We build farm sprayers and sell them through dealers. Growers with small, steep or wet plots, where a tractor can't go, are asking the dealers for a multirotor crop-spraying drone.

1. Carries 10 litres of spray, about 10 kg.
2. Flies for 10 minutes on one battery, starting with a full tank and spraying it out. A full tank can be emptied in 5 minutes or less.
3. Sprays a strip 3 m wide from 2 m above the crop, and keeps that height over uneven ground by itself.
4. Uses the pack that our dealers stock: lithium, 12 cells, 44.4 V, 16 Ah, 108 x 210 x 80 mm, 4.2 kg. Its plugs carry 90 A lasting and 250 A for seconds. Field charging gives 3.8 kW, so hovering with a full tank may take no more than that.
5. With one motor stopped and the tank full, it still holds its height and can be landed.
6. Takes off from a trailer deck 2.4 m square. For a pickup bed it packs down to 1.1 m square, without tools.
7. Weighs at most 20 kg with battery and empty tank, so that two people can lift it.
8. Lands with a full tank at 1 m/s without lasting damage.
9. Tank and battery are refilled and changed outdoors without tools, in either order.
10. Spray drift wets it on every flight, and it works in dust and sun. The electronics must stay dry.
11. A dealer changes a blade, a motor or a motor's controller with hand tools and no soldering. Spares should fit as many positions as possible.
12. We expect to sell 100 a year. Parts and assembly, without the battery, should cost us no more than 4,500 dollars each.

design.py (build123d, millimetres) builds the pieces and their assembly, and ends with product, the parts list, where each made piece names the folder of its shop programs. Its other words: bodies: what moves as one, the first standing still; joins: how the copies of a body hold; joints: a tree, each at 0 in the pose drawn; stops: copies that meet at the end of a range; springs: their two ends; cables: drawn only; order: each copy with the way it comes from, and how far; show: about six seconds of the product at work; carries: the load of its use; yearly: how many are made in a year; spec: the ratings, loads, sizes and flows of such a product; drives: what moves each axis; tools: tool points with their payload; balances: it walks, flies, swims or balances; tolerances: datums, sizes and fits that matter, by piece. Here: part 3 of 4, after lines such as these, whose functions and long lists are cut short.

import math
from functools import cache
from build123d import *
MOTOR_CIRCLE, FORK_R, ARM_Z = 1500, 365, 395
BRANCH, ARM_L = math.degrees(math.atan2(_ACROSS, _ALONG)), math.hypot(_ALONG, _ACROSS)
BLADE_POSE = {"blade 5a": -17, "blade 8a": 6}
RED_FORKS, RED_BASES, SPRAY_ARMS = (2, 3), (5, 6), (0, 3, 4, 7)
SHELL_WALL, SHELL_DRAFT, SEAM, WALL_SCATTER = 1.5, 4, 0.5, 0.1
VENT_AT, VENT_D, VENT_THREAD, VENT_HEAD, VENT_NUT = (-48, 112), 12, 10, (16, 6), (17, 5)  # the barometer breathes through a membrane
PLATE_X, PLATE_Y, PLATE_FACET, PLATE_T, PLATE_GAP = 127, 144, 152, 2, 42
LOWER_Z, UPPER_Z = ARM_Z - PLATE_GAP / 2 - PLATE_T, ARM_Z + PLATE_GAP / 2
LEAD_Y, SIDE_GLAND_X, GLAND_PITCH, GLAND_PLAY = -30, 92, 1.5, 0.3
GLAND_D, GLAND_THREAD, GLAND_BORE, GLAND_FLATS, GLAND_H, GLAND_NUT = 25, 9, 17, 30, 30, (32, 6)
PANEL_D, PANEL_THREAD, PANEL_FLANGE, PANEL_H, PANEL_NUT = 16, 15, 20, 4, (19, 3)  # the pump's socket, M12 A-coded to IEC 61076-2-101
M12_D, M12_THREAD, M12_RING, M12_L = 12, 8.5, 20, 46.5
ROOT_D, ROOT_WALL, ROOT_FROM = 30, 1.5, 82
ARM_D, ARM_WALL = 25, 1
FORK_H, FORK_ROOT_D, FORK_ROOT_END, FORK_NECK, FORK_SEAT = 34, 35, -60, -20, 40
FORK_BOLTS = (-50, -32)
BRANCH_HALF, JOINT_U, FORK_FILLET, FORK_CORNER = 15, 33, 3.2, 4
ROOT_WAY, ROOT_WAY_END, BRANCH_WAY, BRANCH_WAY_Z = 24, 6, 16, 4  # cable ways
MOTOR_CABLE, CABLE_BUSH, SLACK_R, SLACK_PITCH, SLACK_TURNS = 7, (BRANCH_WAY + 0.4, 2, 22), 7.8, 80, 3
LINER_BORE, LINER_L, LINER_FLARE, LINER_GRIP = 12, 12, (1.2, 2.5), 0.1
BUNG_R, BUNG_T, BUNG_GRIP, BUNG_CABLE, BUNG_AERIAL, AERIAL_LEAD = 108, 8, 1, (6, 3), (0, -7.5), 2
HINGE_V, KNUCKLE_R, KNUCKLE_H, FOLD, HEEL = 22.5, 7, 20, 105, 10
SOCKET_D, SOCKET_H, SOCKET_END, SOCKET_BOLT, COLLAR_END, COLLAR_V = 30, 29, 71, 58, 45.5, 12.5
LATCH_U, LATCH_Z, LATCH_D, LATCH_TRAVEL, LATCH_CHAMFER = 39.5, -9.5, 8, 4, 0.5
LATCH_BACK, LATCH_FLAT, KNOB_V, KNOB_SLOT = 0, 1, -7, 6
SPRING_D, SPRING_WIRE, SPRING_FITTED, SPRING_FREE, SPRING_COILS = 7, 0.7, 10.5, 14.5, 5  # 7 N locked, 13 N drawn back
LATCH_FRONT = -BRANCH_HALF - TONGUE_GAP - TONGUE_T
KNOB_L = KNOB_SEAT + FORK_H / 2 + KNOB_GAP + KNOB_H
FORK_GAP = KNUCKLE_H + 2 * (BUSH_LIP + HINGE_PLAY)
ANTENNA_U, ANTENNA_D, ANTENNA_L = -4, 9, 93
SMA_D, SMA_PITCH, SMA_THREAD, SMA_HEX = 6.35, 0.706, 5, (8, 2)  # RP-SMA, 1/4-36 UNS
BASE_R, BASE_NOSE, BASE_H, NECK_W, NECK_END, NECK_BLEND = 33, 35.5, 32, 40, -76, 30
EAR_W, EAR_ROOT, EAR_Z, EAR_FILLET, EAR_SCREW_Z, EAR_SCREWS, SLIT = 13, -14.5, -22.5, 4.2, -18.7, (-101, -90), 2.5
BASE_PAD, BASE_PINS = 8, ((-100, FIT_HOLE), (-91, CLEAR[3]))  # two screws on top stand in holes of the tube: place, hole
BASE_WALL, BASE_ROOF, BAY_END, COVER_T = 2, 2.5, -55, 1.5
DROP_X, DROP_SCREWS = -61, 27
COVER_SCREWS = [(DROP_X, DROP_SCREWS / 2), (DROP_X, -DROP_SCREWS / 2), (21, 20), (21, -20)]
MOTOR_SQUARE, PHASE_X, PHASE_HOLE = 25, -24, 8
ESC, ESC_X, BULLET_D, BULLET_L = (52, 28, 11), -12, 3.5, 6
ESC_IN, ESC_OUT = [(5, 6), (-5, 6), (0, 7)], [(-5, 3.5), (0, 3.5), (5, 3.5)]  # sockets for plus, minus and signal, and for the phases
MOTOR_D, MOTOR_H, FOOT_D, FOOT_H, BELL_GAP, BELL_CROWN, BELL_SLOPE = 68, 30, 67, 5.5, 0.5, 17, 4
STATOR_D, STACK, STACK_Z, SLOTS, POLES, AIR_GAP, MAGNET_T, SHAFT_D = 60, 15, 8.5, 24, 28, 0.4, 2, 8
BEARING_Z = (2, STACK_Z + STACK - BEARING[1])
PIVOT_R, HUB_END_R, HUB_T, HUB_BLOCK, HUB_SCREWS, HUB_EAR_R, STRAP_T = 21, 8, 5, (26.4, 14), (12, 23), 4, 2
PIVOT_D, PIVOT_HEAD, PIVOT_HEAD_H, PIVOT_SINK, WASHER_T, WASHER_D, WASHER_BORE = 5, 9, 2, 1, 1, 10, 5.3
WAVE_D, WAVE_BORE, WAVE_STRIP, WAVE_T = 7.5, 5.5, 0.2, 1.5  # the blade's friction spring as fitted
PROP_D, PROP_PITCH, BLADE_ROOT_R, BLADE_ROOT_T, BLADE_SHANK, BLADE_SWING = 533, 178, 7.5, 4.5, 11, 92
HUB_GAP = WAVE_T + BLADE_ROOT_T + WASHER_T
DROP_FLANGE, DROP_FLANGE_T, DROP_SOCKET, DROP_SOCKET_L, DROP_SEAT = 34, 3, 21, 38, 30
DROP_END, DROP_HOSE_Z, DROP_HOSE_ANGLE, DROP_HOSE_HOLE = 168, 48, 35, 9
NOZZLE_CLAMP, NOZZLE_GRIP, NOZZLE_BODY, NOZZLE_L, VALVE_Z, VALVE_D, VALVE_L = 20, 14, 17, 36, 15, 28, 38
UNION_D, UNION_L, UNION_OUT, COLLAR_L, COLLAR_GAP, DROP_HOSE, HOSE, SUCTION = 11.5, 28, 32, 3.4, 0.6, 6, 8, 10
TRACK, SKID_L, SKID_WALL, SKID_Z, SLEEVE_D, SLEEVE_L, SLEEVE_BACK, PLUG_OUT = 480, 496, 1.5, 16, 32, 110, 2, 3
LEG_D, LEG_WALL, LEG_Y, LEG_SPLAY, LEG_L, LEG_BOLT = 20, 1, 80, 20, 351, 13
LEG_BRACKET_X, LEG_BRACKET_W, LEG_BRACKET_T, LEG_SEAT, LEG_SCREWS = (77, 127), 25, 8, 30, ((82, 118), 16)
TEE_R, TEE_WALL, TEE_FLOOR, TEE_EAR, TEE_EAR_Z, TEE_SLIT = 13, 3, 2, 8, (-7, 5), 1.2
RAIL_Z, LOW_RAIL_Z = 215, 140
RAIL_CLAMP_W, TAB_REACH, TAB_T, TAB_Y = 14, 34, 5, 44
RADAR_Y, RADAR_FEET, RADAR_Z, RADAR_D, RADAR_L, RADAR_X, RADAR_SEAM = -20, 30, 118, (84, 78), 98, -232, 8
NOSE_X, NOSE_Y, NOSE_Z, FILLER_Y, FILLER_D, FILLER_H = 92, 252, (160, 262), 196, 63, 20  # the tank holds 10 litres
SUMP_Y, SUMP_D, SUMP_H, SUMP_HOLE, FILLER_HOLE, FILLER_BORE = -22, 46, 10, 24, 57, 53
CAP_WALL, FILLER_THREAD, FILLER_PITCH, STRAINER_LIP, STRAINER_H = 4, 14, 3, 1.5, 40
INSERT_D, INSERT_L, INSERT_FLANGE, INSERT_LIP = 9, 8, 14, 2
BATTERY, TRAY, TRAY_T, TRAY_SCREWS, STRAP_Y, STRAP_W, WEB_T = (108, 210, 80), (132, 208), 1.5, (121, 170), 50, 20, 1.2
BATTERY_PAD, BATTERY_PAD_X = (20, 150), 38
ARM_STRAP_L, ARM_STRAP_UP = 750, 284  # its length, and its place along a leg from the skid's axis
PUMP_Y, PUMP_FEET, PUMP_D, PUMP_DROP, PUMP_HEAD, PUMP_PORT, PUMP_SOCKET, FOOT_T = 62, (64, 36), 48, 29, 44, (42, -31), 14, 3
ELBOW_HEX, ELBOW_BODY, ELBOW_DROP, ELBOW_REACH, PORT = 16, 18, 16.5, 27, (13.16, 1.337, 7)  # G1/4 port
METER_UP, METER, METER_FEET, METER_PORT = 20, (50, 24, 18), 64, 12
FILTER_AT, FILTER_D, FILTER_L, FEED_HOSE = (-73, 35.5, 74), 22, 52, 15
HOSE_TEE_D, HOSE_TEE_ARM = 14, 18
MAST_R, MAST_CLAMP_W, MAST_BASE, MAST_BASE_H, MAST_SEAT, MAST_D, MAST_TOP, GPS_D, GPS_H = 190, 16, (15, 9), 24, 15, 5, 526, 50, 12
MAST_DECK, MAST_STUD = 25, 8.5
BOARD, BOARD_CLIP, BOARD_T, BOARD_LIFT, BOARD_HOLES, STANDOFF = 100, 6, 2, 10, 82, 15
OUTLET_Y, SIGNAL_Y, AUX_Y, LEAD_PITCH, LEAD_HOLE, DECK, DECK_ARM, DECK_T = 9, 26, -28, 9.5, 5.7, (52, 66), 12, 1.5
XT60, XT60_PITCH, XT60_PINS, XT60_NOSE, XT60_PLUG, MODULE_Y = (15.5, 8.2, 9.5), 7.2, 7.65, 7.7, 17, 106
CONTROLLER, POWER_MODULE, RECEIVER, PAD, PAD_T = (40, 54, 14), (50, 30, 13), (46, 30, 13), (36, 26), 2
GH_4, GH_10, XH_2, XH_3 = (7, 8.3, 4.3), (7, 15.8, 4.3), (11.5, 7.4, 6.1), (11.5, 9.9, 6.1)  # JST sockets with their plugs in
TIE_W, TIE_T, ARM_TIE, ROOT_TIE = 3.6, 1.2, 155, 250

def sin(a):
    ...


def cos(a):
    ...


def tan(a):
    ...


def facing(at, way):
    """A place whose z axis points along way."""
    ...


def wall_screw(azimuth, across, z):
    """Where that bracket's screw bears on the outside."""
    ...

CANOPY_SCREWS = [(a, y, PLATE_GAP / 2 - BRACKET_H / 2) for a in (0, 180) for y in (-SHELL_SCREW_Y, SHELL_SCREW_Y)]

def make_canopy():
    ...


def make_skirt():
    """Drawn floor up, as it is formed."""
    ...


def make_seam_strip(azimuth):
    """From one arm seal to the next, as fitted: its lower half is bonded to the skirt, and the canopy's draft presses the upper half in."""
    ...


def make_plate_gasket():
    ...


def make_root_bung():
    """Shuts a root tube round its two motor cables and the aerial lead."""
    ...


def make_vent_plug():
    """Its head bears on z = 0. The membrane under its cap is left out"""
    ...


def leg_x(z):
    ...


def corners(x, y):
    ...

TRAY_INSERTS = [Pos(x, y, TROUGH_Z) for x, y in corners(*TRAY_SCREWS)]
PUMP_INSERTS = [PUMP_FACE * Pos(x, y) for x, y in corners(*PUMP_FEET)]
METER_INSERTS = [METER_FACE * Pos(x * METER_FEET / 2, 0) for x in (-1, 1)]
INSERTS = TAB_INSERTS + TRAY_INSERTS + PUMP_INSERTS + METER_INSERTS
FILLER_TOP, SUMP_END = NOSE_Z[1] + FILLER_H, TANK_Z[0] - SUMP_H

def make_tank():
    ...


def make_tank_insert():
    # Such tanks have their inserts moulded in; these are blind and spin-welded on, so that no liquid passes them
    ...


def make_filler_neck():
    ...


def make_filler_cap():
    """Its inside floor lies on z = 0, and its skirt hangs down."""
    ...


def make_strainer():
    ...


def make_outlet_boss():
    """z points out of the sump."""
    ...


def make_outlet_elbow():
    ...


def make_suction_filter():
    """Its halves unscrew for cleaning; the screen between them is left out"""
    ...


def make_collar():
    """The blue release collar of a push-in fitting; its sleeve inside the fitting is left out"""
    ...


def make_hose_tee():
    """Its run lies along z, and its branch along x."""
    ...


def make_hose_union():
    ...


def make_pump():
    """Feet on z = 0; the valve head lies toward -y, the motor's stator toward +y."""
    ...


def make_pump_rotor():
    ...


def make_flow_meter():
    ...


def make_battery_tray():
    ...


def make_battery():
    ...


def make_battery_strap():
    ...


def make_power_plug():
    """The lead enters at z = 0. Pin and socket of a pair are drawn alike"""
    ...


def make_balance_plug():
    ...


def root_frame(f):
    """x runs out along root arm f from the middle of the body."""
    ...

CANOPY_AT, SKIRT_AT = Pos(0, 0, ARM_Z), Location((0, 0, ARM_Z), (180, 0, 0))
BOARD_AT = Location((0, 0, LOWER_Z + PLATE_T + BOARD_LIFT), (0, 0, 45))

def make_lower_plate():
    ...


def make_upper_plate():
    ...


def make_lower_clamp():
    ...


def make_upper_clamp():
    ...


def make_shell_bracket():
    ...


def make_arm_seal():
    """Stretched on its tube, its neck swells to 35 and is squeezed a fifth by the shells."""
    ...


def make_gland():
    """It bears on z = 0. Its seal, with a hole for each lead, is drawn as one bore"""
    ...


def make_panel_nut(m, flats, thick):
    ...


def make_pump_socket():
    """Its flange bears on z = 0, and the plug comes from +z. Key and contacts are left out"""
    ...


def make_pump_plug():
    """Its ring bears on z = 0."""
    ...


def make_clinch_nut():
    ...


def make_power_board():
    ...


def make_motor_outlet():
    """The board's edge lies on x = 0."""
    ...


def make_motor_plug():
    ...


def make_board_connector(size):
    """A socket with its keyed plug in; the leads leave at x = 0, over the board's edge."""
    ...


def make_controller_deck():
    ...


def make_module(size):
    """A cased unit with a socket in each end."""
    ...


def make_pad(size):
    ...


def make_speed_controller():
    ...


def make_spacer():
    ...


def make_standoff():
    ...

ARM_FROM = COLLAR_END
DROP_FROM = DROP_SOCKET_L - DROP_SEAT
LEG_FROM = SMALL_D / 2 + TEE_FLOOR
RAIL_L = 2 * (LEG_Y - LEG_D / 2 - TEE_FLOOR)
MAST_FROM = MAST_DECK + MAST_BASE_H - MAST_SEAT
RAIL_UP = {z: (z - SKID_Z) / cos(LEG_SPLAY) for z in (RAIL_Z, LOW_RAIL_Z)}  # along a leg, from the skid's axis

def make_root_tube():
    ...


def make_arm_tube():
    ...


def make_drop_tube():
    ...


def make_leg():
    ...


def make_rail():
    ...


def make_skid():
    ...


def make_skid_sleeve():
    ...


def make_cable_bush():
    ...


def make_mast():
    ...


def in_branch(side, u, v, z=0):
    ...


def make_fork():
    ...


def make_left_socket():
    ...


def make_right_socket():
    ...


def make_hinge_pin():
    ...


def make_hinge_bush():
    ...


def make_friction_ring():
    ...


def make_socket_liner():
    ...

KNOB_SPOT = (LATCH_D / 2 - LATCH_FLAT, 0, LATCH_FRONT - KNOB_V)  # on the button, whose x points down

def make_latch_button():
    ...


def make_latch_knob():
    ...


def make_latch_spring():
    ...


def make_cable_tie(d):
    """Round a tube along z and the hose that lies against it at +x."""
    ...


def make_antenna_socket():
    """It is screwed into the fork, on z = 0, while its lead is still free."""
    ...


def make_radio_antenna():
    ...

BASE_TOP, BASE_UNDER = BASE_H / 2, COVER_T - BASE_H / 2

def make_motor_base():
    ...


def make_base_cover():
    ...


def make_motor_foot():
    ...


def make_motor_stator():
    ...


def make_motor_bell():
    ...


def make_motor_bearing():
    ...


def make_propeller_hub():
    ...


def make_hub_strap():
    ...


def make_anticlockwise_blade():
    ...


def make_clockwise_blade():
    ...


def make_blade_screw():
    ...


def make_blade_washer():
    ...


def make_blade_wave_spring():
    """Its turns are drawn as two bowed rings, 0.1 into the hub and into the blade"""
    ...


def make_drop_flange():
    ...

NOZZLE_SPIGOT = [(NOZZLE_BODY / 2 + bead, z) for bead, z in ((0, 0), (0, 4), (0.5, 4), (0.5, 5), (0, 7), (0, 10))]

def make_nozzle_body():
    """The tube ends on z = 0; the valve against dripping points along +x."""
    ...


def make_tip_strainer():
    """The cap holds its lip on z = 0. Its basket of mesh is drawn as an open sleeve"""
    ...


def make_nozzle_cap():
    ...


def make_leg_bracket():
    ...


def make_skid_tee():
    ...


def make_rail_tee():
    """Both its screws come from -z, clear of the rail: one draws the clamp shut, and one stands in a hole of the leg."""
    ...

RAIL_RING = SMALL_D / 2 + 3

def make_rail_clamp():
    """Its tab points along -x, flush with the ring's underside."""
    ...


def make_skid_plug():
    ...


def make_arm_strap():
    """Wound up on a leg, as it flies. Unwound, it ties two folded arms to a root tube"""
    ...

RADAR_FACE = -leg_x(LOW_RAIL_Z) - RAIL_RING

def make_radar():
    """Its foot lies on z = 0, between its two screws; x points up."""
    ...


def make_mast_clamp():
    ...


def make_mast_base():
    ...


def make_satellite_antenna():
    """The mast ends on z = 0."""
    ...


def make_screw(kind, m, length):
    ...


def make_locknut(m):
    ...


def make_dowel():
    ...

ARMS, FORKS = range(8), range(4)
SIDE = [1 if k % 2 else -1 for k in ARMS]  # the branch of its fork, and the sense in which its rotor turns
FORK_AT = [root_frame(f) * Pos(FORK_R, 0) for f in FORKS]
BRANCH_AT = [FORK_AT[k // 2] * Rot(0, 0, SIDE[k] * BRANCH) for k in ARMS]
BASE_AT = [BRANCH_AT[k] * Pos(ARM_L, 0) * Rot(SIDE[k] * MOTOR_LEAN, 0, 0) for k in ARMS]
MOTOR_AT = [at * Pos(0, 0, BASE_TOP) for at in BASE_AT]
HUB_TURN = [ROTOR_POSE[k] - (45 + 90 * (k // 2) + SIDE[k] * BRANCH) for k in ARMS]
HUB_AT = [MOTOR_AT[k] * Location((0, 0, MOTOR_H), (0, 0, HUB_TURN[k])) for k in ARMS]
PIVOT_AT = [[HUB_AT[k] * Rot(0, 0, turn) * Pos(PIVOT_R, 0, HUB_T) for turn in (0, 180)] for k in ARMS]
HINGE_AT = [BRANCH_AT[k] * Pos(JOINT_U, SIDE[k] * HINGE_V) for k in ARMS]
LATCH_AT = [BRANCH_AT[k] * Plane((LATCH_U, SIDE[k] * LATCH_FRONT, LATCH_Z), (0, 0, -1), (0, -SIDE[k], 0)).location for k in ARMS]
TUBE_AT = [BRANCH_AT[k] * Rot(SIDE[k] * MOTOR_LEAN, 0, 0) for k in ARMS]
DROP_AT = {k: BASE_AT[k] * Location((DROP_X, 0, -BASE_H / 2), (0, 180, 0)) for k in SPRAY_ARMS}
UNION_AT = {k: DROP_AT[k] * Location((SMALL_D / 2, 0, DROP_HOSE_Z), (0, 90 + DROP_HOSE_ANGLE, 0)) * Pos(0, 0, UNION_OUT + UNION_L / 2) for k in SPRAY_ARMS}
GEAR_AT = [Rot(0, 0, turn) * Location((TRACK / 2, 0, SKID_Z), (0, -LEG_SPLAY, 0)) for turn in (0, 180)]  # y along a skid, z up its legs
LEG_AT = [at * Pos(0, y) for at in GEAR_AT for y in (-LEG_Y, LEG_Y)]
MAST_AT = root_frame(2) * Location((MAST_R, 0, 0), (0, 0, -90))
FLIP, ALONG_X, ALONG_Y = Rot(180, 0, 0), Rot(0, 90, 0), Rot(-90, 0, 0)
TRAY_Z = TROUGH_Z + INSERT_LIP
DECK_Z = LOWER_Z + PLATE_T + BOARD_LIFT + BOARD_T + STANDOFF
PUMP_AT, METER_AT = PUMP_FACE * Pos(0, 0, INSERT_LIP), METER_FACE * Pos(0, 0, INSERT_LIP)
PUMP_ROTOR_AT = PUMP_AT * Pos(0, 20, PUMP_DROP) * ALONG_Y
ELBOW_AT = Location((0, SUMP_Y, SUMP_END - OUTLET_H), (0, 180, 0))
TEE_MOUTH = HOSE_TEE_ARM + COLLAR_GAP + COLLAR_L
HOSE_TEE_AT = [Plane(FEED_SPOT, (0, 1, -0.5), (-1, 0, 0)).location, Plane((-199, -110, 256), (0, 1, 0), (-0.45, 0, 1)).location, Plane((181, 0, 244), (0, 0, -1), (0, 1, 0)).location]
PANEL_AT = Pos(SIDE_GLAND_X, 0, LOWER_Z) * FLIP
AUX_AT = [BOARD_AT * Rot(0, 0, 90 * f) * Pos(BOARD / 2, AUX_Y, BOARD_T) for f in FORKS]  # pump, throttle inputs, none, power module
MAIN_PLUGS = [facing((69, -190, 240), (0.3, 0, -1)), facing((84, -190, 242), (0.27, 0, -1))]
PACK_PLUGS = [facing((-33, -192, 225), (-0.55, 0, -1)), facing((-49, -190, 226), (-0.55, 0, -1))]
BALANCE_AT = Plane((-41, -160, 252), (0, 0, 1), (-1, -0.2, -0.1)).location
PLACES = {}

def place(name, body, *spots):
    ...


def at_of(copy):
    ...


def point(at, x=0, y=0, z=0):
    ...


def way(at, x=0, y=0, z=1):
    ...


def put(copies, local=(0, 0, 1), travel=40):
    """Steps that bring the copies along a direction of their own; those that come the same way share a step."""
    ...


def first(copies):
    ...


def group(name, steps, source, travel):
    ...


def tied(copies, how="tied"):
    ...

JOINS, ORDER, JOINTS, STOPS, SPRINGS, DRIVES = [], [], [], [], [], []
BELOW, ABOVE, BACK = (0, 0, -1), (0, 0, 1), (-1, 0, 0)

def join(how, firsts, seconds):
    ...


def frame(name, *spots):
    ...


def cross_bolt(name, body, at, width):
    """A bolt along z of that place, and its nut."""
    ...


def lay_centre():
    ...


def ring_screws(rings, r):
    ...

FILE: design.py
def lay_ladder(side):
    """Two legs and two rails, built aside: the legs hold the tees in line while their glue sets. Gives the places of the tank's clamps."""
    feet = LEG_AT[2 * side:2 * side + 2]
    legs = frame("Leg", *[at * Location((0, 0, LEG_FROM), (0, 0, 90)) for at in feet])
    tank_rings = [Rot(0, 0, 180 * side) * Pos(leg_x(RAIL_Z), y, RAIL_Z) for y in (-TAB_Y, TAB_Y)]
    radar_rings = [Plane((-leg_x(LOW_RAIL_Z), RADAR_Y + s * RADAR_FEET / 2, LOW_RAIL_Z), (0, 0, 1), (1, 0, 0)).location for s in (1, -1) if side]
    steps = []
    for z, ear, rings in ((RAIL_Z, (1, 0, 0), tank_rings), (LOW_RAIL_Z, BACK, radar_rings)):
        middle = GEAR_AT[side] * Pos(0, 0, RAIL_UP[z])
        spots = [middle * Plane((0, s * LEG_Y, 0), ear, (0, -s, 0)).location for s in (-1, 1)]
        rail, tees, clamps = frame("Rail", middle * Pos(0, -RAIL_L / 2) * ALONG_Y), frame("Rail tee", *spots), frame("Rail clamp", *rings)
        join("glue", tees, rail)
        join("clamp", tees, legs)
        join("clamp", clamps, rail)
        rail_steps = first(rail) + [step for clamp in clamps for step in put([clamp], (0, 1, 0), 140)] + put(tees, BELOW, 25)
        steps += rail_steps + put(legs, BELOW, 180) if z == RAIL_Z else group(f"low rail {side + 1}", rail_steps, way(middle, *BELOW), 150)
        steps += put(frame("Locating screw with thread lock", *[at * Pos(0, 0, -TEE_R) * FLIP for at in spots])) + ring_screws([at * FLIP for at in spots], TEE_R)
    if radar_rings:
        steps += put(frame("Radar", Plane((RADAR_FACE, RADAR_Y, LOW_RAIL_Z - TAB_REACH), (0, 0, 1), BACK).location))
        steps += put(frame("Tab screw", *[at * Pos(-TAB_REACH, 0, TAB_T - RAIL_RING) for at in radar_rings])) + ring_screws(radar_rings, RAIL_RING)
    ORDER.extend(group(f"ladder {side + 1}", steps, way(GEAR_AT[side], *BELOW), 120))
    for at, outward in zip(feet, (Rot(90, 0, 0), ALONG_Y)):
        ORDER.extend(cross_bolt("Leg bolt", "frame", at * Pos(0, 0, LEG_FROM + LEG_L - LEG_BOLT) * outward, LEG_BRACKET_W))
    return tank_rings


def lay_tank():
    tank, inserts = frame("Tank", Location()), frame("Tank insert", *INSERTS)
    fittings = frame("Outlet boss", Pos(0, SUMP_Y, SUMP_END) * FLIP) + frame("Filler neck", Pos(0, FILLER_Y, NOSE_Z[1]))
    join("weld", inserts + fittings, tank)
    elbow = frame("Outlet elbow", ELBOW_AT)
    pump = frame("Pump", PUMP_AT) + place("Pump rotor", "pump rotor", PUMP_ROTOR_AT)
    steps = first(tank) + put(inserts, travel=12) + put(fittings) + [{"put": unit, "from": list(BELOW), "travel": 40} for unit in (elbow, pump)] + put(frame("Flow meter", METER_AT))
    steps += put(frame("Foot screw", *[at * Pos(0, 0, INSERT_LIP + FOOT_T) for at in PUMP_INSERTS + METER_INSERTS]))
    steps += put(frame("Battery tray", Pos(0, 0, TRAY_Z)), travel=70) + put(frame("Tray screw", *[at * Pos(0, 0, INSERT_LIP + TRAY_T) for at in TRAY_INSERTS]))
    pads = frame("Tray pad", *[Pos(s * BATTERY_PAD_X, 0, TRAY_Z + TRAY_T) for s in (-1, 1)])
    join("glue", pads, ["Battery tray-1"])
    steps += put(pads)
    JOINTS.append({"name": "pump", "type": "hinge", "on": "frame", "moves": "pump rotor", "at": point(PUMP_ROTOR_AT), "axis": way(PUMP_ROTOR_AT)})
    DRIVES.append({"joint": "pump", "by": pump, "rated": 0.15, "peak": 0.3, "speed": 18000})
    for side in (0, 1):
        rings = lay_ladder(side)
        if side == 0:
            ORDER.extend(group("tank", steps, BACK, 320))
        # The tank's inserts place the clamps, which are drawn shut after that
        ORDER.extend(put(frame("Tab screw", *[at * Pos(-TAB_REACH, 0, -RAIL_RING) * FLIP for at in rings])) + ring_screws(rings, RAIL_RING))
    for side, at in enumerate(GEAR_AT):
        skid, tees = frame("Skid", at * Pos(0, -SKID_L / 2) * ALONG_Y), frame("Skid tee", *LEG_AT[2 * side:2 * side + 2])
        ends = [at * Rot(0, 0, turn) * Pos(0, SKID_L / 2) * ALONG_Y for turn in (180, 0)]
        sleeves, plugs = frame("Skid sleeve", *[e * Pos(0, 0, -SLEEVE_L - SLEEVE_BACK) for e in ends]), frame("Skid plug", *ends)
        join("clamp", tees, skid)
        join("press", sleeves + plugs, skid)
        steps = (first(skid) + put(tees[:1], (0, -1, 0), 200) + put(tees[1:], (0, 1, 0), 200) + ring_screws(map(at_of, tees), TEE_R)
                 + put(sleeves, travel=120) + put(plugs))
        ORDER.extend(group(f"skid {side + 1}", steps, way(at, *BELOW), 40))
        for t, outward in zip(tees, (Rot(90, 0, 0), ALONG_Y)):
            ORDER.extend(cross_bolt("Leg bolt", "frame", at_of(t) * Pos(0, 0, LEG_FROM + LEG_BOLT) * outward, LEG_D + 2 * TEE_WALL - 1))

def lay_arm(k):
    s, n, arm, at, base_at = SIDE[k], k + 1, f"arm {k + 1}", BRANCH_AT[k], BASE_AT[k]
    colour = "Red" if k // 2 in RED_FORKS else "Black"
    fork = f"{colour} fork-{k // 2 % 2 + 1}"
    socket = place(f"{colour} {'left' if s > 0 else 'right'} socket", arm, at)
    bushes = place("Hinge bush", arm, *[HINGE_AT[k] * turn * Pos(0, 0, KNUCKLE_H / 2) for turn in (Location(), FLIP)])
    rings = place("Hinge friction ring", arm, *[HINGE_AT[k] * turn * Pos(0, 0, (KNUCKLE_H + FORK_GAP) / 4) for turn in (Location(), FLIP)])
    guide = place("Socket liner", arm, at * Pos((JOINT_U + COLLAR_END - LINER_L) / 2, 0, BRANCH_WAY_Z) * ALONG_X)
    join("press", bushes + guide, socket)
    liner = frame("Cable bush", at * Pos(JOINT_U - 0.5 - CABLE_BUSH[2], 0, BRANCH_WAY_Z) * ALONG_X)
    join("press", liner, [fork])
    ORDER.extend(put(liner, travel=50) + group(f"socket {n}", first(socket) + put(bushes, travel=12) + put(rings, travel=10) + put(guide, BELOW, 25), way(at, 1, 0, 0), 30))
    ORDER.extend(put(frame("Hinge pin", HINGE_AT[k] * Pos(0, 0, FORK_H / 2)), travel=50) + put(frame("Hinge nut", HINGE_AT[k] * Pos(0, 0, -FORK_H / 2) * FLIP), travel=12))
    # With the joint held shut, the reamer is run through tongue and socket together; the button goes in greased
    latch, spring_at, knob_at = f"latch {n}", LATCH_AT[k] * Pos(0, 0, LATCH_FRONT - LATCH_BACK - SPRING_FITTED), LATCH_AT[k] * Pos(*KNOB_SPOT) * ALONG_X
    spring, button, knob = place("Latch spring", arm, spring_at), place("Latch button", latch, LATCH_AT[k]), place(f"{colour} latch knob", latch, knob_at)
    ORDER.extend(put(spring, travel=32) + put(button, travel=24) + put(knob) + put(place("Knob screw with thread lock", latch, knob_at * Pos(0, 0, KNOB_L))))
    SPRINGS.append({"copy": spring[0], "from": [arm, point(spring_at)], "to": [latch, point(spring_at, z=SPRING_FITTED)]})
    JOINTS.append({"name": latch, "type": "slide", "on": arm, "moves": latch, "at": point(LATCH_AT[k]), "axis": way(LATCH_AT[k], *BELOW), "range": [0, LATCH_TRAVEL]})
    STOPS.extend({"joint": latch, "at": end, "between": knob + socket} for end in (0, LATCH_TRAVEL))
    # Past its stop the motor would meet the next root tube; unlatched, the friction rings hold the arm wherever it is left
    JOINTS.append({"name": f"fold {n}", "type": "hinge", "on": "frame", "moves": arm, "at": point(HINGE_AT[k]), "axis": [0, 0, s], "range": [0, FOLD],
                   "holds_by": button + [fork], "after": {latch: LATCH_TRAVEL, **stowed(k), **stowed((k + s) % 8)}})
    STOPS.extend({"joint": f"fold {n}", "at": end, "between": socket + [fork]} for end in (0, FOLD))

    pipe = place("Arm tube", arm, TUBE_AT[k] * Pos(ARM_FROM, 0) * ALONG_X)
    join("glue", pipe, socket)
    ORDER.extend(put(pipe) + cross_bolt("Socket bolt", arm, TUBE_AT[k] * Pos(SOCKET_BOLT, 0), SOCKET_H))
    colour = "Red" if k in RED_BASES else "Black"
    base = place(f"{colour} motor base", arm, base_at)
    join("clamp", base, pipe)
    foot, stator = place("Motor foot", arm, MOTOR_AT[k]), place("Motor stator", arm, MOTOR_AT[k])
    bearings = place("Motor bearing", arm, *[MOTOR_AT[k] * Pos(0, 0, z) for z in BEARING_Z])
    bell = place("Motor bell", f"rotor {n}", HUB_AT[k] * Pos(0, 0, -MOTOR_H))
    cover, esc = place(f"{colour} base cover", arm, base_at * Pos(0, 0, -BASE_H / 2)), place("Speed controller", arm, base_at * Pos(ESC_X, 0, BASE_UNDER))
    join("glue", esc, cover)
    liner = place("Cable bush", arm, base_at * Pos(BAY_END - CABLE_BUSH[2], 0) * ALONG_X)
    join("press", liner, base)
    steps = first(base) + put(liner, BELOW, 60) + [{"put": foot + stator + bearings + bell, "from": way(base_at), "travel": 20}]
    steps += put(place("Motor screw", arm, *[base_at * Pos(x, y, BASE_TOP - BASE_ROOF) * FLIP for x, y in corners(MOTOR_SQUARE, MOTOR_SQUARE)]), travel=45)
    ORDER.extend(group(f"motor {n}", steps, way(base_at, 1, 0, 0), 50) + put(place("Locating screw with thread lock", arm, *[base_at * Pos(x, 0, BASE_TOP) for x, _ in BASE_PINS]))
                 + put(place("Base clamp screw", arm, *[base_at * Pos(x, EAR_W / 2, EAR_SCREW_Z) * ALONG_Y for x in EAR_SCREWS])))
    # The speed controller is plugged in under the open bay, and the cover shut after that
    ORDER.extend(group(f"cover {n}", first(cover) + put(esc), way(base_at, *BELOW), 25)
                 + put(place("Cover screw", arm, *[base_at * Pos(x, y, -BASE_H / 2) * FLIP for x, y in COVER_SCREWS[2 * (k in SPRAY_ARMS):]])))
    JOINTS.append({"name": f"rotor {n}", "type": "hinge", "on": arm, "moves": f"rotor {n}", "at": point(MOTOR_AT[k]), "axis": way(base_at, z=s)})
    DRIVES.append({"joint": f"rotor {n}", "by": stator + bell, "rated": 1.1, "peak": 1.7, "speed": 37000})
    if k in SPRAY_ARMS:
        drop = DROP_AT[k]
        flange, pipe = place("Drop flange", arm, drop), place("Drop tube", arm, drop * Pos(0, 0, DROP_FROM))
        nozzle, cap = place("Nozzle body", arm, drop * Pos(0, 0, DROP_END)), place("Nozzle cap", arm, drop * Pos(0, 0, DROP_END + NOZZLE_L))
        screen = place("Tip strainer", arm, drop * Pos(0, 0, DROP_END + NOZZLE_L + NOZZLE_SPIGOT[-1][1]))
        join("glue", pipe, flange)
        join("clamp", nozzle, pipe)
        join("snap", cap, nozzle)
        ORDER.extend(put(flange) + put(place("Drop screw", arm, *[drop * Pos(0, y * DROP_SCREWS / 2, DROP_FLANGE_T) for y in (-1, 1)]), travel=50) + put(pipe)
                     + [{"put": nozzle + screen + cap, "from": way(drop), "travel": 30}]
                     + put(place("Hose union", arm, UNION_AT[k]) + place("Union collar", arm, UNION_AT[k] * Pos(0, 0, UNION_L / 2 + COLLAR_GAP)), (0, 1, 0), 30))
        ties = place("Arm hose tie", arm, at * Pos(ARM_TIE, 0) * ALONG_X) + frame("Root hose tie", root_frame(k // 2) * Pos(ROOT_TIE, 0) * ALONG_X)
        join("tie", ties, [f"Arm tube-{n}", f"Root tube-{k // 2 + 1}"])
        ORDER.extend(tied(ties))


def stowed(k):
    """The joint values at which the blades of rotor k lie back along its arm."""
    blades = {f"blade {k + 1}a": 90, f"blade {k + 1}b": -90}
    return {f"rotor {k + 1}": round(SIDE[k] * ((270 - HUB_TURN[k]) % 360 - 180), 1), **{name: angle - BLADE_POSE.get(name, 0) for name, angle in blades.items()}}


def lay_propeller(k):
    n, rotor = k + 1, f"rotor {k + 1}"
    hub = place("Propeller hub", rotor, HUB_AT[k])
    ORDER.extend(put(hub) + put(place("Hub screw", rotor, *[HUB_AT[k] * Pos(x, y, HUB_T) for x, y in corners(*HUB_SCREWS)])))
    waves = place("Blade wave spring", rotor, *[at * Pos(0, 0, WAVE_T / 2) for at in PIVOT_AT[k]])
    washers = place("Blade washer", rotor, *[at * Pos(0, 0, HUB_GAP - WASHER_T) for at in PIVOT_AT[k]])
    blades = []
    for letter, at, wave in zip("ab", PIVOT_AT[k], waves):
        name = f"blade {n}{letter}"
        swung = BLADE_POSE.get(name, 0)
        ends = [-BLADE_SWING - swung, BLADE_SWING - swung]
        blades += place("Anticlockwise blade" if SIDE[k] > 0 else "Clockwise blade", name, at * Location((0, 0, WAVE_T + BLADE_ROOT_T / 2), (0, 0, swung)))
        JOINTS.append({"name": name, "type": "hinge", "on": rotor, "moves": name, "at": point(at), "axis": way(at), "range": ends, "holds_by": [wave, blades[-1]]})
        STOPS.extend({"joint": name, "at": end, "between": blades[-1:] + hub} for end in ends)
    ORDER.extend(put(waves) + put(blades) + put(washers) + put(place("Hub strap", rotor, HUB_AT[k] * Pos(0, 0, HUB_T + HUB_GAP)))
                 + put(place("Blade screw", rotor, *[at * Pos(0, 0, HUB_GAP + STRAP_T) for at in PIVOT_AT[k]])))


def lay_forks():
    aerial = FORK_AT[3] * Pos(ANTENNA_U, 0, -FORK_H / 2)
    for f in FORKS:
        fork = frame("Red fork" if f in RED_FORKS else "Black fork", FORK_AT[f])
        join("glue", fork, [f"Root tube-{f + 1}"])
        if f == 3:
            ORDER.extend(group("antenna fork", first(fork) + put(frame("Antenna socket", aerial), BELOW), way(FORK_AT[f], 1, 0, 0), 50))
        else:
            ORDER.extend(put(fork, (1, 0, 0), 50))
        for x in FORK_BOLTS:
            ORDER.extend(cross_bolt("Fork bolt", "frame", FORK_AT[f] * Pos(x, 0), FORK_H))
    ORDER.extend(put(frame("Radio antenna", aerial * Pos(0, 0, -SMA_HEX[1])), BELOW))


def lay_finish():
    # Filter, tees and unions hang on their hoses, and the power plugs on their leads
    ORDER.extend([{"put": frame("Pump plug", PANEL_AT * Pos(0, 0, PANEL_H)), "path": [[0, 0, -26], [150, 0, 0]]}] + put(frame("Suction filter", Pos(*FILTER_AT) * ALONG_Y), BACK))
    for at, source in zip(HOSE_TEE_AT, ([0, -1, -1], [-1, 0, 0], [1, 0, 1])):
        ORDER.extend([{"put": frame("Hose tee", at) + frame("Tee collar", *[at * turn * Pos(0, 0, HOSE_TEE_ARM + COLLAR_GAP) for turn in (Location(), FLIP, ALONG_X)]), "from": source, "travel": 40}])
    ORDER.extend(put(frame("Canopy", CANOPY_AT), travel=50) + put(frame("Shell screw", *[CANOPY_AT * wall_screw(*s) * Pos(0, 0, WALL_SCATTER) for s in CANOPY_SCREWS])))
    base, mast = frame("Mast base", MAST_AT * Pos(0, 0, MAST_DECK)), frame("Mast", MAST_AT * Pos(0, 0, MAST_FROM))
    disc = frame("Satellite antenna", MAST_AT * Pos(0, 0, MAST_TOP - ARM_Z))
    join("glue", mast + disc, base + mast)
    ORDER.extend(put(base) + put(mast) + put(disc))
    seat = Pos(0, 0, TRAY_Z + TRAY_T + PAD_T)
    pack, straps = frame("Battery", seat), frame("Battery strap", *[seat * Pos(0, y) for y in (-STRAP_Y, STRAP_Y)])
    join("tie", straps, pack)  # they pass through the tray and close by hook and loop
    ORDER.extend([{"put": pack, "path": [[0, 0, 8], [0, -320, 0]]}] + tied(straps))
    arm_straps = frame("Arm strap", *[at * Pos(0, 0, ARM_STRAP_UP) for at in LEG_AT])
    join("tie", arm_straps, [f"Leg-{i + 1}" for i in range(4)])
    ORDER.extend(tied(arm_straps))
    plugs = frame("Red power plug", MAIN_PLUGS[0], PACK_PLUGS[0]) + frame("Black power plug", MAIN_PLUGS[1], PACK_PLUGS[1]) + frame("Balance plug", BALANCE_AT)
    ORDER.append({"put": plugs, "from": [0, -1, 0], "travel": 40})
    filler = Pos(0, FILLER_Y, FILLER_TOP)
    strainer = frame("Filler strainer", filler)
    join("rests", strainer, ["Filler neck-1"])
    ORDER.extend(put(strainer, travel=50) + put(place("Filler cap", "filler cap", filler * Pos(0, 0, STRAINER_LIP)), travel=25))
    JOINTS.append({"name": "filler cap", "type": "screw", "on": "frame", "moves": "filler cap", "at": point(filler), "axis": [0, 0, 1], "pitch": FILLER_PITCH,
                   "range": [0, 360 * (FILLER_THREAD + 2) / FILLER_PITCH], "comes_out": True})


lay_centre()
lay_tank()
lay_forks()
for k in ARMS:
    lay_arm(k)
lay_finish()
for k in ARMS:
    lay_propeller(k)

# Stainless, set with thread lock wherever there is no locknut; those of the shells and the radar have a nylon patch, as thread lock cracks ASA and PC
SCREWS = {
    "Clamp screw with thread lock": ("ISO7380", 4, 10), "Long clamp screw": ("ISO7380", 4, 30), "Leg bracket screw with thread lock": ("ISO7380", 4, 8), "Motor screw": ("ISO7380", 4, 8), "Ring screw with thread lock": ("ISO4762", 4, 12),
    "Board screw": ("ISO7380", 3, 20), "Deck screw": ("ISO7380", 3, 6), "Bracket screw": ("ISO7380", 3, 10), "Shell screw": ("ISO7380", 3, 6),
    "Inner bracket screw with thread lock": ("ISO7380", 4, 14), "Knob screw with thread lock": ("ISO7380", 3, 16), "Locating screw with thread lock": ("ISO7380", 3, 5),
    "Cover screw": ("ISO7380", 3, 6), "Drop screw": ("ISO7380", 3, 10), "Hub screw": ("ISO4762", 3, 10), "Base clamp screw": ("ISO4762", 3, 12),
    "Fork bolt": ("ISO4762", 3, 40), "Socket bolt": ("ISO4762", 3, 35), "Leg bolt": ("ISO4762", 3, 30),
    "Foot screw": ("ISO7380", 5, 10), "Tray screw": ("ISO7380", 5, 8), "Tab screw": ("ISO7380", 5, 12),
}


def copies(name, piece=None):
    piece = piece or make_screw(*SCREWS[name])
    return [at * piece for at, _ in PLACES[name]]


# ======== Cables and hoses

def run(d, finish, *stations):
    """A cable through (body, point) or (body, point, direction); a missing direction follows from the neighbours."""
    spots = [Vector(s[1]) for s in stations]
    through = []
    for i, station in enumerate(stations):
        before, after = spots[i] - spots[max(i - 1, 0)], spots[min(i + 1, len(spots) - 1)] - spots[i]
        heading = Vector(station[2]) if len(station) > 2 else sum((v.normalized() for v in (before, after) if v.length), Vector())
        through.append([station[0], [round(v, 2) for v in spots[i]], [round(v, 4) for v in heading.normalized()]])
    return {"d": d, "finish": finish, "through": through}


def on(body, at, x=0, y=0, z=0, heading=None):
    return (body, point(at, x, y, z), *([way(at, *heading)] if heading else []))


def fixed(*spots):
    return [("frame", *s) if len(s) == 2 else ("frame", s) for s in spots]


OUT, IN = (1, 0, 0), (-1, 0, 0)


def bent(d, *corners, body="frame", at=Location()):
    """Stations that round each corner of a line at three diameters; its two ends are left out."""
    spots, stations = [Vector(c) for c in corners], []
    for before, corner, after in zip(spots, spots[1:], spots[2:]):
        into, out = (corner - before).normalized(), (after - corner).normalized()
        half = into.get_angle(out) / 2
        crown = corner + (out - into).normalized() * 3 * d * (1 / cos(half) - 1)
        stations += [on(body, at, *spot, tuple(heading)) for spot, heading in ((corner - into * 3 * d * tan(half), into), (crown, into + out), (corner + out * 3 * d * tan(half), out))]
    return stations


def slack(arm, tube_at, side):
    """The cable is cut 40 mm longer than its way. Pushed in, it winds itself along the tube's wall; the fold draws 37 mm of that, and feeds it back through the liner."""
    return [on(arm, tube_at, SOCKET_BOLT + (i + 1) * SLACK_PITCH / 4, side * SLACK_R * cos(45 + 90 * i), SLACK_R * sin(45 + 90 * i),
               (SLACK_PITCH / 2 / math.pi, -side * SLACK_R * sin(45 + 90 * i), SLACK_R * cos(45 + 90 * i))) for i in range(4 * SLACK_TURNS)]


def motor_leads(k):
    """One sheathed cable of two thin-wall 14 AWG cores and a signal pair; it passes the socket's bolt on the plain part of its shank."""
    s, arm, root, branch, base = SIDE[k], f"arm {k + 1}", root_frame(k // 2), BRANCH_AT[k], BASE_AT[k]
    plug_z, (across, high), esc = BOARD_AT.position.Z + BOARD_T + XT60[1] / 2 - ARM_Z, BUNG_CABLE, base * Pos(ESC_X, 0, BASE_UNDER)
    start, end = BUNG_R - 4, BAY_END - 8  # of the sheath
    leads = [run(MOTOR_CABLE, "black plastic", on("frame", root, start, s * across, high, OUT),
                 *bent(MOTOR_CABLE, (FORK_NECK, s * across, high), (across / tan(BRANCH), s * across, high), in_branch(s, JOINT_U, 0, high), at=FORK_AT[k // 2]),
                 on("frame", branch, JOINT_U - 6, 0, high, OUT), on(arm, branch, JOINT_U + 6, s * 0.5, high, (1, s * 0.15, 0)), on(arm, TUBE_AT[k], SOCKET_BOLT, s * 5.4, 1.5, (1, s * 0.4, -0.05)),
                 *slack(arm, TUBE_AT[k], s), *[on(arm, base, x, 0, -1, OUT) for x in (BAY_END - CABLE_BUSH[2] - 4, end)])]
    # size, colour; where it leaves the board; where it lies in the sheath
    cores = ((3, "red rubber", s * OUTLET_Y + XT60_PITCH / 2, (1.6, -0.8)), (3, "black rubber", s * OUTLET_Y - XT60_PITCH / 2, (-1.6, -0.8)), (2, "white rubber", SIGNAL_Y + s, (0, 1.8)))
    for (d, finish, pin, (y, z)), socket in zip(cores, ESC_IN):
        lead_in = [on("frame", root, BOARD / 2 + XT60_PLUG, pin, plug_z, OUT), on("frame", root, ROOT_FROM + 1, s * min(s * pin, 9.8), plug_z + 2)]
        if d < 3:
            lead_in = [on("frame", root, BOARD / 2, pin, plug_z - 2, OUT), on("frame", root, 62, 22 + s * 1.5, -2), on("frame", root, 72, 14 + s * 2, 4), on("frame", root, ROOT_FROM + 2, 3 + s * 3, 6.5)]
        leads += [run(d, finish, *lead_in, on("frame", root, start, s * across + y, high + z, OUT)),
                  run(d, finish, on(arm, base, end, y, z - 1, OUT), *[on(arm, esc, x - ESC[0] / 2, *socket, OUT) for x in (0, BULLET_L)])]
    # The phase leads lie in a loop, so that the cover comes 30 mm clear of the bay with all plugged in
    for (y, z), (x_up, y_up) in zip(ESC_OUT, ((1, -1.7), (-2, 0), (1, 1.7))):
        mouth, low, top = ESC_X + ESC[0] / 2, BASE_UNDER + z, (PHASE_X + x_up, y_up, BASE_TOP + STACK_Z - 2)
        loop = bent(3, (mouth, y, low), (mouth + 10, y, low), (mouth + 10, y, low + 20.5), (PHASE_X + x_up, y_up, 3), top, body=arm, at=base)
        leads.append(run(3, "black rubber", on(arm, base, mouth - BULLET_L, y, low, OUT), *loop, on(arm, base, *top, ABOVE)))
    return leads


def plugged(mouth, heading):
    """The straight end of a hose in a push-in port, leaving it or entering."""
    return [on("frame", mouth, z=z, heading=heading) for z in (-PUMP_SOCKET, -COLLAR_L / 2)[::heading[2]]]


def spray_hose(k, mouth, *corners):
    """From a tee, under the root tube and the outer tube, to the union; then on through the drop tube to the nozzle."""
    arm, root, branch, drop = f"arm {k + 1}", root_frame(k // 2), BRANCH_AT[k], DROP_AT[k]
    under = (ARM_D + HOSE) / 2
    start = [*plugged(mouth, ABOVE), *bent(HOSE, mouth.position, *corners, *[point(root, r, 0, -(ROOT_D + HOSE) / 2) for r in (MAST_R + 6, ROOT_TIE)])]
    return [run(HOSE, "clear", *start, on("frame", root, ROOT_TIE, 0, -(ROOT_D + HOSE) / 2, OUT), on("frame", root, FORK_R - 55, SIDE[k] * 6, -29), on("frame", root, FORK_R - 10, SIDE[k] * 15, -33),
                on(arm, branch, 70, 0, -27), on(arm, branch, ARM_TIE, 0, -under, OUT), on(arm, branch, 230, 0, -under - 1, OUT), *[on(arm, UNION_AT[k], z=z, heading=BELOW) for z in (UNION_L / 2 + COLLAR_GAP + COLLAR_L / 2, 3)]),
            run(DROP_HOSE, "clear", on(arm, UNION_AT[k], z=-3, heading=BELOW), on(arm, UNION_AT[k], z=-UNION_OUT - UNION_L / 2, heading=BELOW),
                on(arm, drop, -1, 0, DROP_HOSE_Z + 19, ABOVE), on(arm, drop, 0, 0, DROP_END - 12, ABOVE))]


def hose(d, start, end, *corners):
    """From one push-in port to another; each is the place of its mouth, with z pointing out."""
    return run(d, "clear", *plugged(start, ABOVE), *bent(d, start.position, *corners, end.position), *plugged(end, BELOW))


def ahead(mouth, length):
    return point(mouth, z=length)


def through_gland(x, y, heading):
    """The straight way through a gland of the lower plate, upward or downward."""
    return [((x, y, z), heading) for z in (LOWER_Z - GLAND_H, LOWER_Z + GLAND_THREAD)[::heading[2]]]


def power_lead(finish, x, edge_x, plug):
    return run(MAIN_LEAD, finish, *fixed(((x, LEAD_Y, BOARD_AT.position.Z), BELOW)), *bent(MAIN_LEAD, (x, LEAD_Y, LOWER_Z), (x, LEAD_Y, 321), (edge_x, -145, 328), ahead(plug, -62), plug.position),
               on("frame", plug, heading=ABOVE))


def pack_lead(finish, x, z, plug):
    return run(MAIN_LEAD, finish, *fixed(((x, -BATTERY[1] / 2, z), (0, -1, 0)), (x - 4, -140, z - 4), (x - 17, -172, 260)), on("frame", plug, heading=ABOVE))


MAIN_LEAD = 7
FEED, LEFT_TEE, RIGHT_TEE = ([at * turn * Pos(0, 0, TEE_MOUTH) for turn in (FLIP, Location(), ALONG_X)] for at in HOSE_TEE_AT)  # both ends of the run, then the branch
PUMP_IN, PUMP_OUT = (PUMP_AT * facing((s * PUMP_PORT[0], PUMP_PORT[1], PUMP_DROP), (s, 0, 0)) for s in (-1, 1))
METER_OUT, METER_IN = (METER_AT * facing((s * METER[0] / 2, 0, METER_PORT), (s, 0, 0)) for s in (-1, 1))
FILTER_IN, FILTER_OUT = (Pos(*FILTER_AT) * facing((0, s * FILTER_L / 2, 0), (0, s, 0)) for s in (-1, 1))
SUMP_OUT = ELBOW_AT * facing((ELBOW_REACH, 0, ELBOW_DROP), OUT)
MODULE_Z, CONTROLLER_Z = LOWER_Z + PLATE_T + PAD_T + POWER_MODULE[2] / 2, DECK_Z + DECK_T + PAD_T + CONTROLLER[2] / 2
CONTROLLER_END = CONTROLLER[1] / 2 - 2
# Rails:
#   44.4 V (50.4 full), 85 A in hover with a full tank and 243 A at peak: battery, AS250 plugs (90 A lasting, 250 A at peak; the isolator, lying unplugged),
#     two thin-wall 6 AWG silicone leads (200 C; 2 K a second warmer at that peak), power board; the pack's protection board cuts a short, and no fuse lies in the path of the motors
#   44.4 V, 30 A at peak each: XT60 outlets 1 to 8, a sheathed 14 AWG cable threaded outward through the tubes, bullet plugs, speed controller (40 A, set to limit at 30), three phase leads, motor
#   44.4 V, 1.5 A, fused: pump outlet, M12 socket and plug (4 A), pump with its own driver;  44.4 V, 1 A, fused: power module
#   5 V, 3 A from the power module: flight controller, and through it receiver, satellite antenna and flow meter;  12 V, 2 A, passed on by the same controller: radar
# Signals: flight controller, one ribbon to the board, a twisted pair to each speed controller and to the pump. The radio disarms the motors; there is no stop button.
CABLES = [
    *[lead for k in ARMS for lead in motor_leads(k)],
    power_lead("red rubber", -LEAD_PITCH / 2, 46, MAIN_PLUGS[0]), power_lead("black rubber", LEAD_PITCH / 2, 56, MAIN_PLUGS[1]),
    pack_lead("red rubber", 14, 288, PACK_PLUGS[0]), pack_lead("black rubber", 2, 272, PACK_PLUGS[1]),
    run(5, "red rubber", *fixed(((44, -BATTERY[1] / 2, 286), (0, -1, 0)), (40, -135, 274), (10, -150, 259)), on("frame", BALANCE_AT, heading=ABOVE)),
    run(3, "black rubber", on("frame", AUX_AT[0], z=3, heading=OUT), *fixed((62, 21, 391), (72, 22, 401), (85, 10, 407)), on("frame", PANEL_AT, z=-PANEL_THREAD, heading=ABOVE)),
    run(4, "black rubber", on("frame", PANEL_AT, z=PANEL_H + M12_L, heading=ABOVE),
        *bent(4, PANEL_AT.position, (SIDE_GLAND_X, 0, 292), (136, 18, 274), (153, 18, 236), (153, 18, 172), (50, PUMP_Y - 6, 75), (0, PUMP_Y - 6, 75)), on("frame", PUMP_AT, PUMP_D / 2 - 1, 6, PUMP_DROP, IN)),
    run(3, "grey rubber", on("frame", AUX_AT[1], z=2, heading=OUT), *fixed((-27, 68, 396), (-20, 64, 411), (-9, 44, CONTROLLER_Z), ((-8, CONTROLLER_END, CONTROLLER_Z), (0, -1, 0)))),
    run(3, "red rubber", on("frame", AUX_AT[3], z=3, heading=OUT), *fixed((27, -70, 390), (38, -92, 385), ((POWER_MODULE[0] / 2 - 2, -MODULE_Y, MODULE_Z), IN))),
    run(3, "black rubber", *fixed(((2 - POWER_MODULE[0] / 2, -MODULE_Y + 4, MODULE_Z), IN), (-37, -90, 388), (-22, -66, 406), ((-8, -CONTROLLER_END, CONTROLLER_Z), (0, 1, 0)))),
    *[run(3, finish, *fixed(((RECEIVER[0] / 2 - 2, MODULE_Y + apart, MODULE_Z), OUT), (34 + apart, 92, 388), (20 + apart, 66, 406), ((8 + apart, CONTROLLER_END, CONTROLLER_Z), (0, -1, 0))))
      for finish, apart in (("white rubber", 1.6), ("black rubber", -1.6))],  # control lead and data link
    run(AERIAL_LEAD, "black rubber", *fixed(((2 - RECEIVER[0] / 2, MODULE_Y, MODULE_Z), IN), (-33, 92, 381), (-16, 58, 378.5), (20, 20, 378.5), (26, -24, 378.5)), on("frame", root_frame(3), 68, 0, -14.5), on("frame", root_frame(3), 90, 0, -9),
        *[on("frame", root_frame(3), x, *BUNG_AERIAL, OUT) for x in (BUNG_R, BUNG_R + BUNG_T)], on("frame", FORK_AT[3], FORK_BOLTS[0], 4, -6, OUT), on("frame", FORK_AT[3], -22, 3, -4, OUT), on("frame", FORK_AT[3], ANTENNA_U, 0, SMA_THREAD - FORK_H / 2, BELOW)),
    run(3, "black rubber", on("frame", MAST_AT, 6, 4, MAST_TOP - ARM_Z - 4.5, BELOW), on("frame", MAST_AT, 12, 9, 88), on("frame", MAST_AT, 8, 3, 58), on("frame", MAST_AT, 26, -8, 26),
        *fixed((-141, -92, 385), (-138, -50, 346), (-112, -16, 325), *through_gland(-SIDE_GLAND_X, -4.5, ABOVE), (-76, -10, 402), (-40, -34, 410), (-16, -42, CONTROLLER_Z), ((-2, -CONTROLLER_END, CONTROLLER_Z), (0, 1, 0)))),
    run(3.5, "black rubber", on("frame", METER_AT, -16, -METER[1] / 2, 9, (0, -1, 0)), *fixed((-22, -98, 66), (-52, -90, 53), (-96, -88, 66), (-150, -68, 106), (-172, -42, 138), (-158, -16, 182), (-153.5, -8, 222),
        (-142, -5, 268), (-112, -2, 312), *through_gland(-SIDE_GLAND_X, 0, ABOVE), (-76, 2, 404), (-40, 31, 413), (-12, 45, CONTROLLER_Z + 4), ((2, CONTROLLER_END, CONTROLLER_Z), (0, -1, 0)))),
    run(3.5, "black rubber", *fixed(((RADAR_FACE - 8, RADAR_Y + 24, 110), (0.3, 1, 0)), (-192, 24, 114), (-172, 22, 144), (-157, 10, 184), (-153.5, 6, 222), (-142, 5, 268), (-112, 5, 312),
        *through_gland(-SIDE_GLAND_X, 4.5, ABOVE), (-76, 10, 402), (-40, 35, 409), (-15, 41, CONTROLLER_Z + 3), ((-3, CONTROLLER_END, CONTROLLER_Z), (0, -1, 0)))),
    hose(SUCTION, SUMP_OUT, FILTER_IN, (FILTER_AT[0], SUMP_Y, FILTER_AT[2])),
    hose(SUCTION, FILTER_OUT, PUMP_IN, (FILTER_AT[0], PUMP_IN.position.Y, FILTER_AT[2])),
    hose(HOSE, PUMP_OUT, METER_IN, ahead(PUMP_OUT, 30), ahead(METER_IN, 47)),
    hose(HOSE, METER_OUT, FEED[0]),
    hose(HOSE, FEED[1], LEFT_TEE[2], ahead(FEED[1], 16), (-199, -30, 200), ahead(LEFT_TEE[2], 58)),
    hose(HOSE, FEED[2], RIGHT_TEE[2], ahead(FEED[2], 26), (86, -66, 87), ahead(RIGHT_TEE[2], 42)),
    *spray_hose(4, LEFT_TEE[0], ahead(LEFT_TEE[0], 18), (-145, -132, 220), (-130, -116, 320)),
    *spray_hose(3, LEFT_TEE[1], ahead(LEFT_TEE[1], 26), (-165, 20, 318), (-146, 104, 325)),
    *spray_hose(7, RIGHT_TEE[0], ahead(RIGHT_TEE[0], 88), (132, -114, 305)),
    *spray_hose(0, RIGHT_TEE[1], ahead(RIGHT_TEE[1], 88), (132, 114, 305)),
]

if __name__ == "__main__":
    fork, base, cover, left, right, plug = make_fork(), make_motor_base(), make_base_cover(), make_left_socket(), make_right_socket(), make_power_plug()
    assembly = Compound(children=[
        *copies("Canopy", make_canopy()),  # Canopy
        *copies("Skirt", make_skirt()),  # Skirt
        *copies("Lower plate", make_lower_plate()),  # Lower plate
        *copies("Upper plate", make_upper_plate()),  # Upper plate
        *copies("Lower clamp", make_lower_clamp()),  # Lower clamp
        *copies("Upper clamp", make_upper_clamp()),  # Upper clamp
        *copies("Shell bracket", make_shell_bracket()),  # Shell bracket
        *copies("Arm seal", make_arm_seal()),  # Arm seal
        *copies("Power board", make_power_board()),  # Power board
        *copies("Controller deck", make_controller_deck()),  # Controller deck
        *copies("Root tube", make_root_tube()),  # Root tube
        *copies("Arm tube", make_arm_tube()),  # Arm tube
        *copies("Red fork", fork),  # Red fork
        *copies("Black fork", fork),  # Black fork

        *copies("Red left socket", left),  # Red left socket
        *copies("Black left socket", left),  # Black left socket
        *copies("Red right socket", right),  # Red right socket
        *copies("Black right socket", right),  # Black right socket
        *copies("Hinge pin", make_hinge_pin()),  # Hinge pin
        *copies("Latch button", make_latch_button()),  # Latch button
        *copies("Latch spring", make_latch_spring()),  # Latch spring
        *copies("Red motor base", base),  # Red motor base
        *copies("Black motor base", base),  # Black motor base
        *copies("Red base cover", cover),  # Red base cover
        *copies("Black base cover", cover),  # Black base cover
        *copies("Propeller hub", make_propeller_hub()),  # Propeller hub
        *copies("Hub strap", make_hub_strap()),  # Hub strap
        *copies("Drop flange", make_drop_flange()),  # Drop flange
        *copies("Drop tube", make_drop_tube()),  # Drop tube
        *copies("Leg bracket", make_leg_bracket()),  # Leg bracket
        *copies("Leg", make_leg()),  # Leg
        *copies("Rail", make_rail()),  # Rail
        *copies("Rail tee", make_rail_tee()),  # Rail tee
        *copies("Rail clamp", make_rail_clamp()),  # Rail clamp
        *copies("Skid tee", make_skid_tee()),  # Skid tee
        *copies("Skid", make_skid()),  # Skid
        *copies("Skid sleeve", make_skid_sleeve()),  # Skid sleeve
        *copies("Tank", make_tank()),  # Tank
        *copies("Battery tray", make_battery_tray()),  # Battery tray
        *copies("Mast clamp", make_mast_clamp()),  # Mast clamp
        *copies("Mast base", make_mast_base()),  # Mast base
        *copies("Mast", make_mast()),  # Mast
        *copies("Cable bush", make_cable_bush()),  # Cable bush
        *copies("Red latch knob", make_latch_knob()),  # Red latch knob
        *copies("Black latch knob", make_latch_knob()),  # Black latch knob
        *copies("Socket liner", make_socket_liner()),  # Socket liner
        *copies("Plate gasket", make_plate_gasket()),  # Plate gasket
        *copies("Root bung", make_root_bung()),  # Root bung
        *copies("Side seam strip", make_seam_strip(0)),  # Side seam strip
        *copies("End seam strip", make_seam_strip(90)),  # End seam strip
        *copies("Vent plug", make_vent_plug()),  # Vent plug
        *copies("Vent nut", make_panel_nut(VENT_D, *VENT_NUT)),  # Vent nut
        *copies("Motor foot", make_motor_foot()),  # Motor foot
        *copies("Motor stator", make_motor_stator()),  # Motor stator
        *copies("Motor bearing", make_motor_bearing()),  # Motor bearing
        *copies("Motor bell", make_motor_bell()),  # Motor bell
        *copies("Speed controller", make_speed_controller()),  # Speed controller
        *copies("Anticlockwise blade", make_anticlockwise_blade()),  # Anticlockwise blade
        *copies("Clockwise blade", make_clockwise_blade()),  # Clockwise blade
        *copies("Blade screw", make_blade_screw()),  # Blade screw
        *copies("Blade washer", make_blade_washer()),  # Blade washer
        *copies("Blade wave spring", make_blade_wave_spring()),  # Blade wave spring
        *copies("Hinge bush", make_hinge_bush()),  # Hinge bush
        *copies("Hinge friction ring", make_friction_ring()),  # Hinge friction ring
        *copies("Hinge nut", make_locknut(4)),  # Hinge nut
        *copies("Bolt nut", make_locknut(3)),  # Bolt nut
        *copies("Root dowel", make_dowel()),  # Root dowel
        *copies("Clinch nut", make_clinch_nut()),  # Clinch nut
        *copies("Large gland", make_gland()),  # Large gland
        *copies("Large gland nut", make_panel_nut(GLAND_D, *GLAND_NUT)),  # Large gland nut
        *copies("Pump socket", make_pump_socket()),  # Pump socket
        *copies("Pump socket nut", make_panel_nut(PANEL_D, *PANEL_NUT)),  # Pump socket nut
        *copies("Pump plug", make_pump_plug()),  # Pump plug
        *copies("Board spacer", make_spacer()),  # Board spacer
        *copies("Deck standoff", make_standoff()),  # Deck standoff
        *copies("Motor outlet", make_motor_outlet()),  # Motor outlet
        *copies("Motor plug", make_motor_plug()),  # Motor plug
        *copies("Signal connector", make_board_connector(GH_4)),  # Signal connector
        *copies("Throttle connector", make_board_connector(GH_10)),  # Throttle connector
        *copies("Pump connector", make_board_connector(XH_3)),  # Pump connector
        *copies("Module connector", make_board_connector(XH_2)),  # Module connector
        *copies("Foam pad", make_pad(PAD)),  # Foam pad
        *copies("Tray pad", make_pad(BATTERY_PAD)),  # Tray pad
        *copies("Flight controller", make_module(CONTROLLER)),  # Flight controller
        *copies("Power module", make_module(POWER_MODULE)),  # Power module
        *copies("Receiver", make_module(RECEIVER)),  # Receiver
        *copies("Antenna socket", make_antenna_socket()),  # Antenna socket
        *copies("Radio antenna", make_radio_antenna()),  # Radio antenna
        *copies("Satellite antenna", make_satellite_antenna()),  # Satellite antenna
        *copies("Radar", make_radar()),  # Radar
        *copies("Battery", make_battery()),  # Battery
        *copies("Battery strap", make_battery_strap()),  # Battery strap
        *copies("Arm strap", make_arm_strap()),  # Arm strap
        *copies("Red power plug", plug),  # Red power plug
        *copies("Black power plug", plug),  # Black power plug
        *copies("Balance plug", make_balance_plug()),  # Balance plug
        *copies("Pump", make_pump()),  # Pump
        *copies("Pump rotor", make_pump_rotor()),  # Pump rotor
        *copies("Flow meter", make_flow_meter()),  # Flow meter
        *copies("Tank insert", make_tank_insert()),  # Tank insert
        *copies("Filler cap", make_filler_cap()),  # Filler cap
        *copies("Filler strainer", make_strainer()),  # Filler strainer
        *copies("Filler neck", make_filler_neck()),  # Filler neck
        *copies("Outlet boss", make_outlet_boss()),  # Outlet boss
        *copies("Outlet elbow", make_outlet_elbow()),  # Outlet elbow
        *copies("Suction filter", make_suction_filter()),  # Suction filter
        *copies("Hose tee", make_hose_tee()),  # Hose tee
        *copies("Tee collar", make_collar()),  # Tee collar
        *copies("Hose union", make_hose_union()),  # Hose union
        *copies("Union collar", make_collar()),  # Union collar
        *copies("Nozzle body", make_nozzle_body()),  # Nozzle body
        *copies("Tip strainer", make_tip_strainer()),  # Tip strainer
        *copies("Nozzle cap", make_nozzle_cap()),  # Nozzle cap
        *copies("Arm hose tie", make_cable_tie(ARM_D)),  # Arm hose tie
        *copies("Root hose tie", make_cable_tie(ROOT_D)),  # Root hose tie
        *copies("Skid plug", make_skid_plug()),  # Skid plug
        *copies("Clamp screw with thread lock"),  # Clamp screw with thread lock
        *copies("Long clamp screw"),  # Long clamp screw
        *copies("Leg bracket screw with thread lock"),  # Leg bracket screw with thread lock
        *copies("Motor screw"),  # Motor screw
        *copies("Ring screw with thread lock"),  # Ring screw with thread lock
        *copies("Board screw"),  # Board screw
        *copies("Deck screw"),  # Deck screw
        *copies("Bracket screw"),  # Bracket screw
        *copies("Shell screw"),  # Shell screw
        *copies("Inner bracket screw with thread lock"),  # Inner bracket screw with thread lock
        *copies("Knob screw with thread lock"),  # Knob screw with thread lock
        *copies("Locating screw with thread lock"),  # Locating screw with thread lock
        *copies("Cover screw"),  # Cover screw
        *copies("Drop screw"),  # Drop screw
        *copies("Hub screw"),  # Hub screw
        *copies("Base clamp screw"),  # Base clamp screw
        *copies("Fork bolt"),  # Fork bolt
        *copies("Socket bolt"),  # Socket bolt
        *copies("Leg bolt"),  # Leg bolt
        *copies("Foot screw"),  # Foot screw
        *copies("Tray screw"),  # Tray screw
        *copies("Tab screw"),  # Tab screw
    ])


def made(folder, material, finish, **more):
    return {"folder": folder, "material": material, "finish": finish, **more}


def bought(name, material, finish, grams, **more):
    return {"bought": name, "material": material, "finish": finish, "grams": grams, **more}
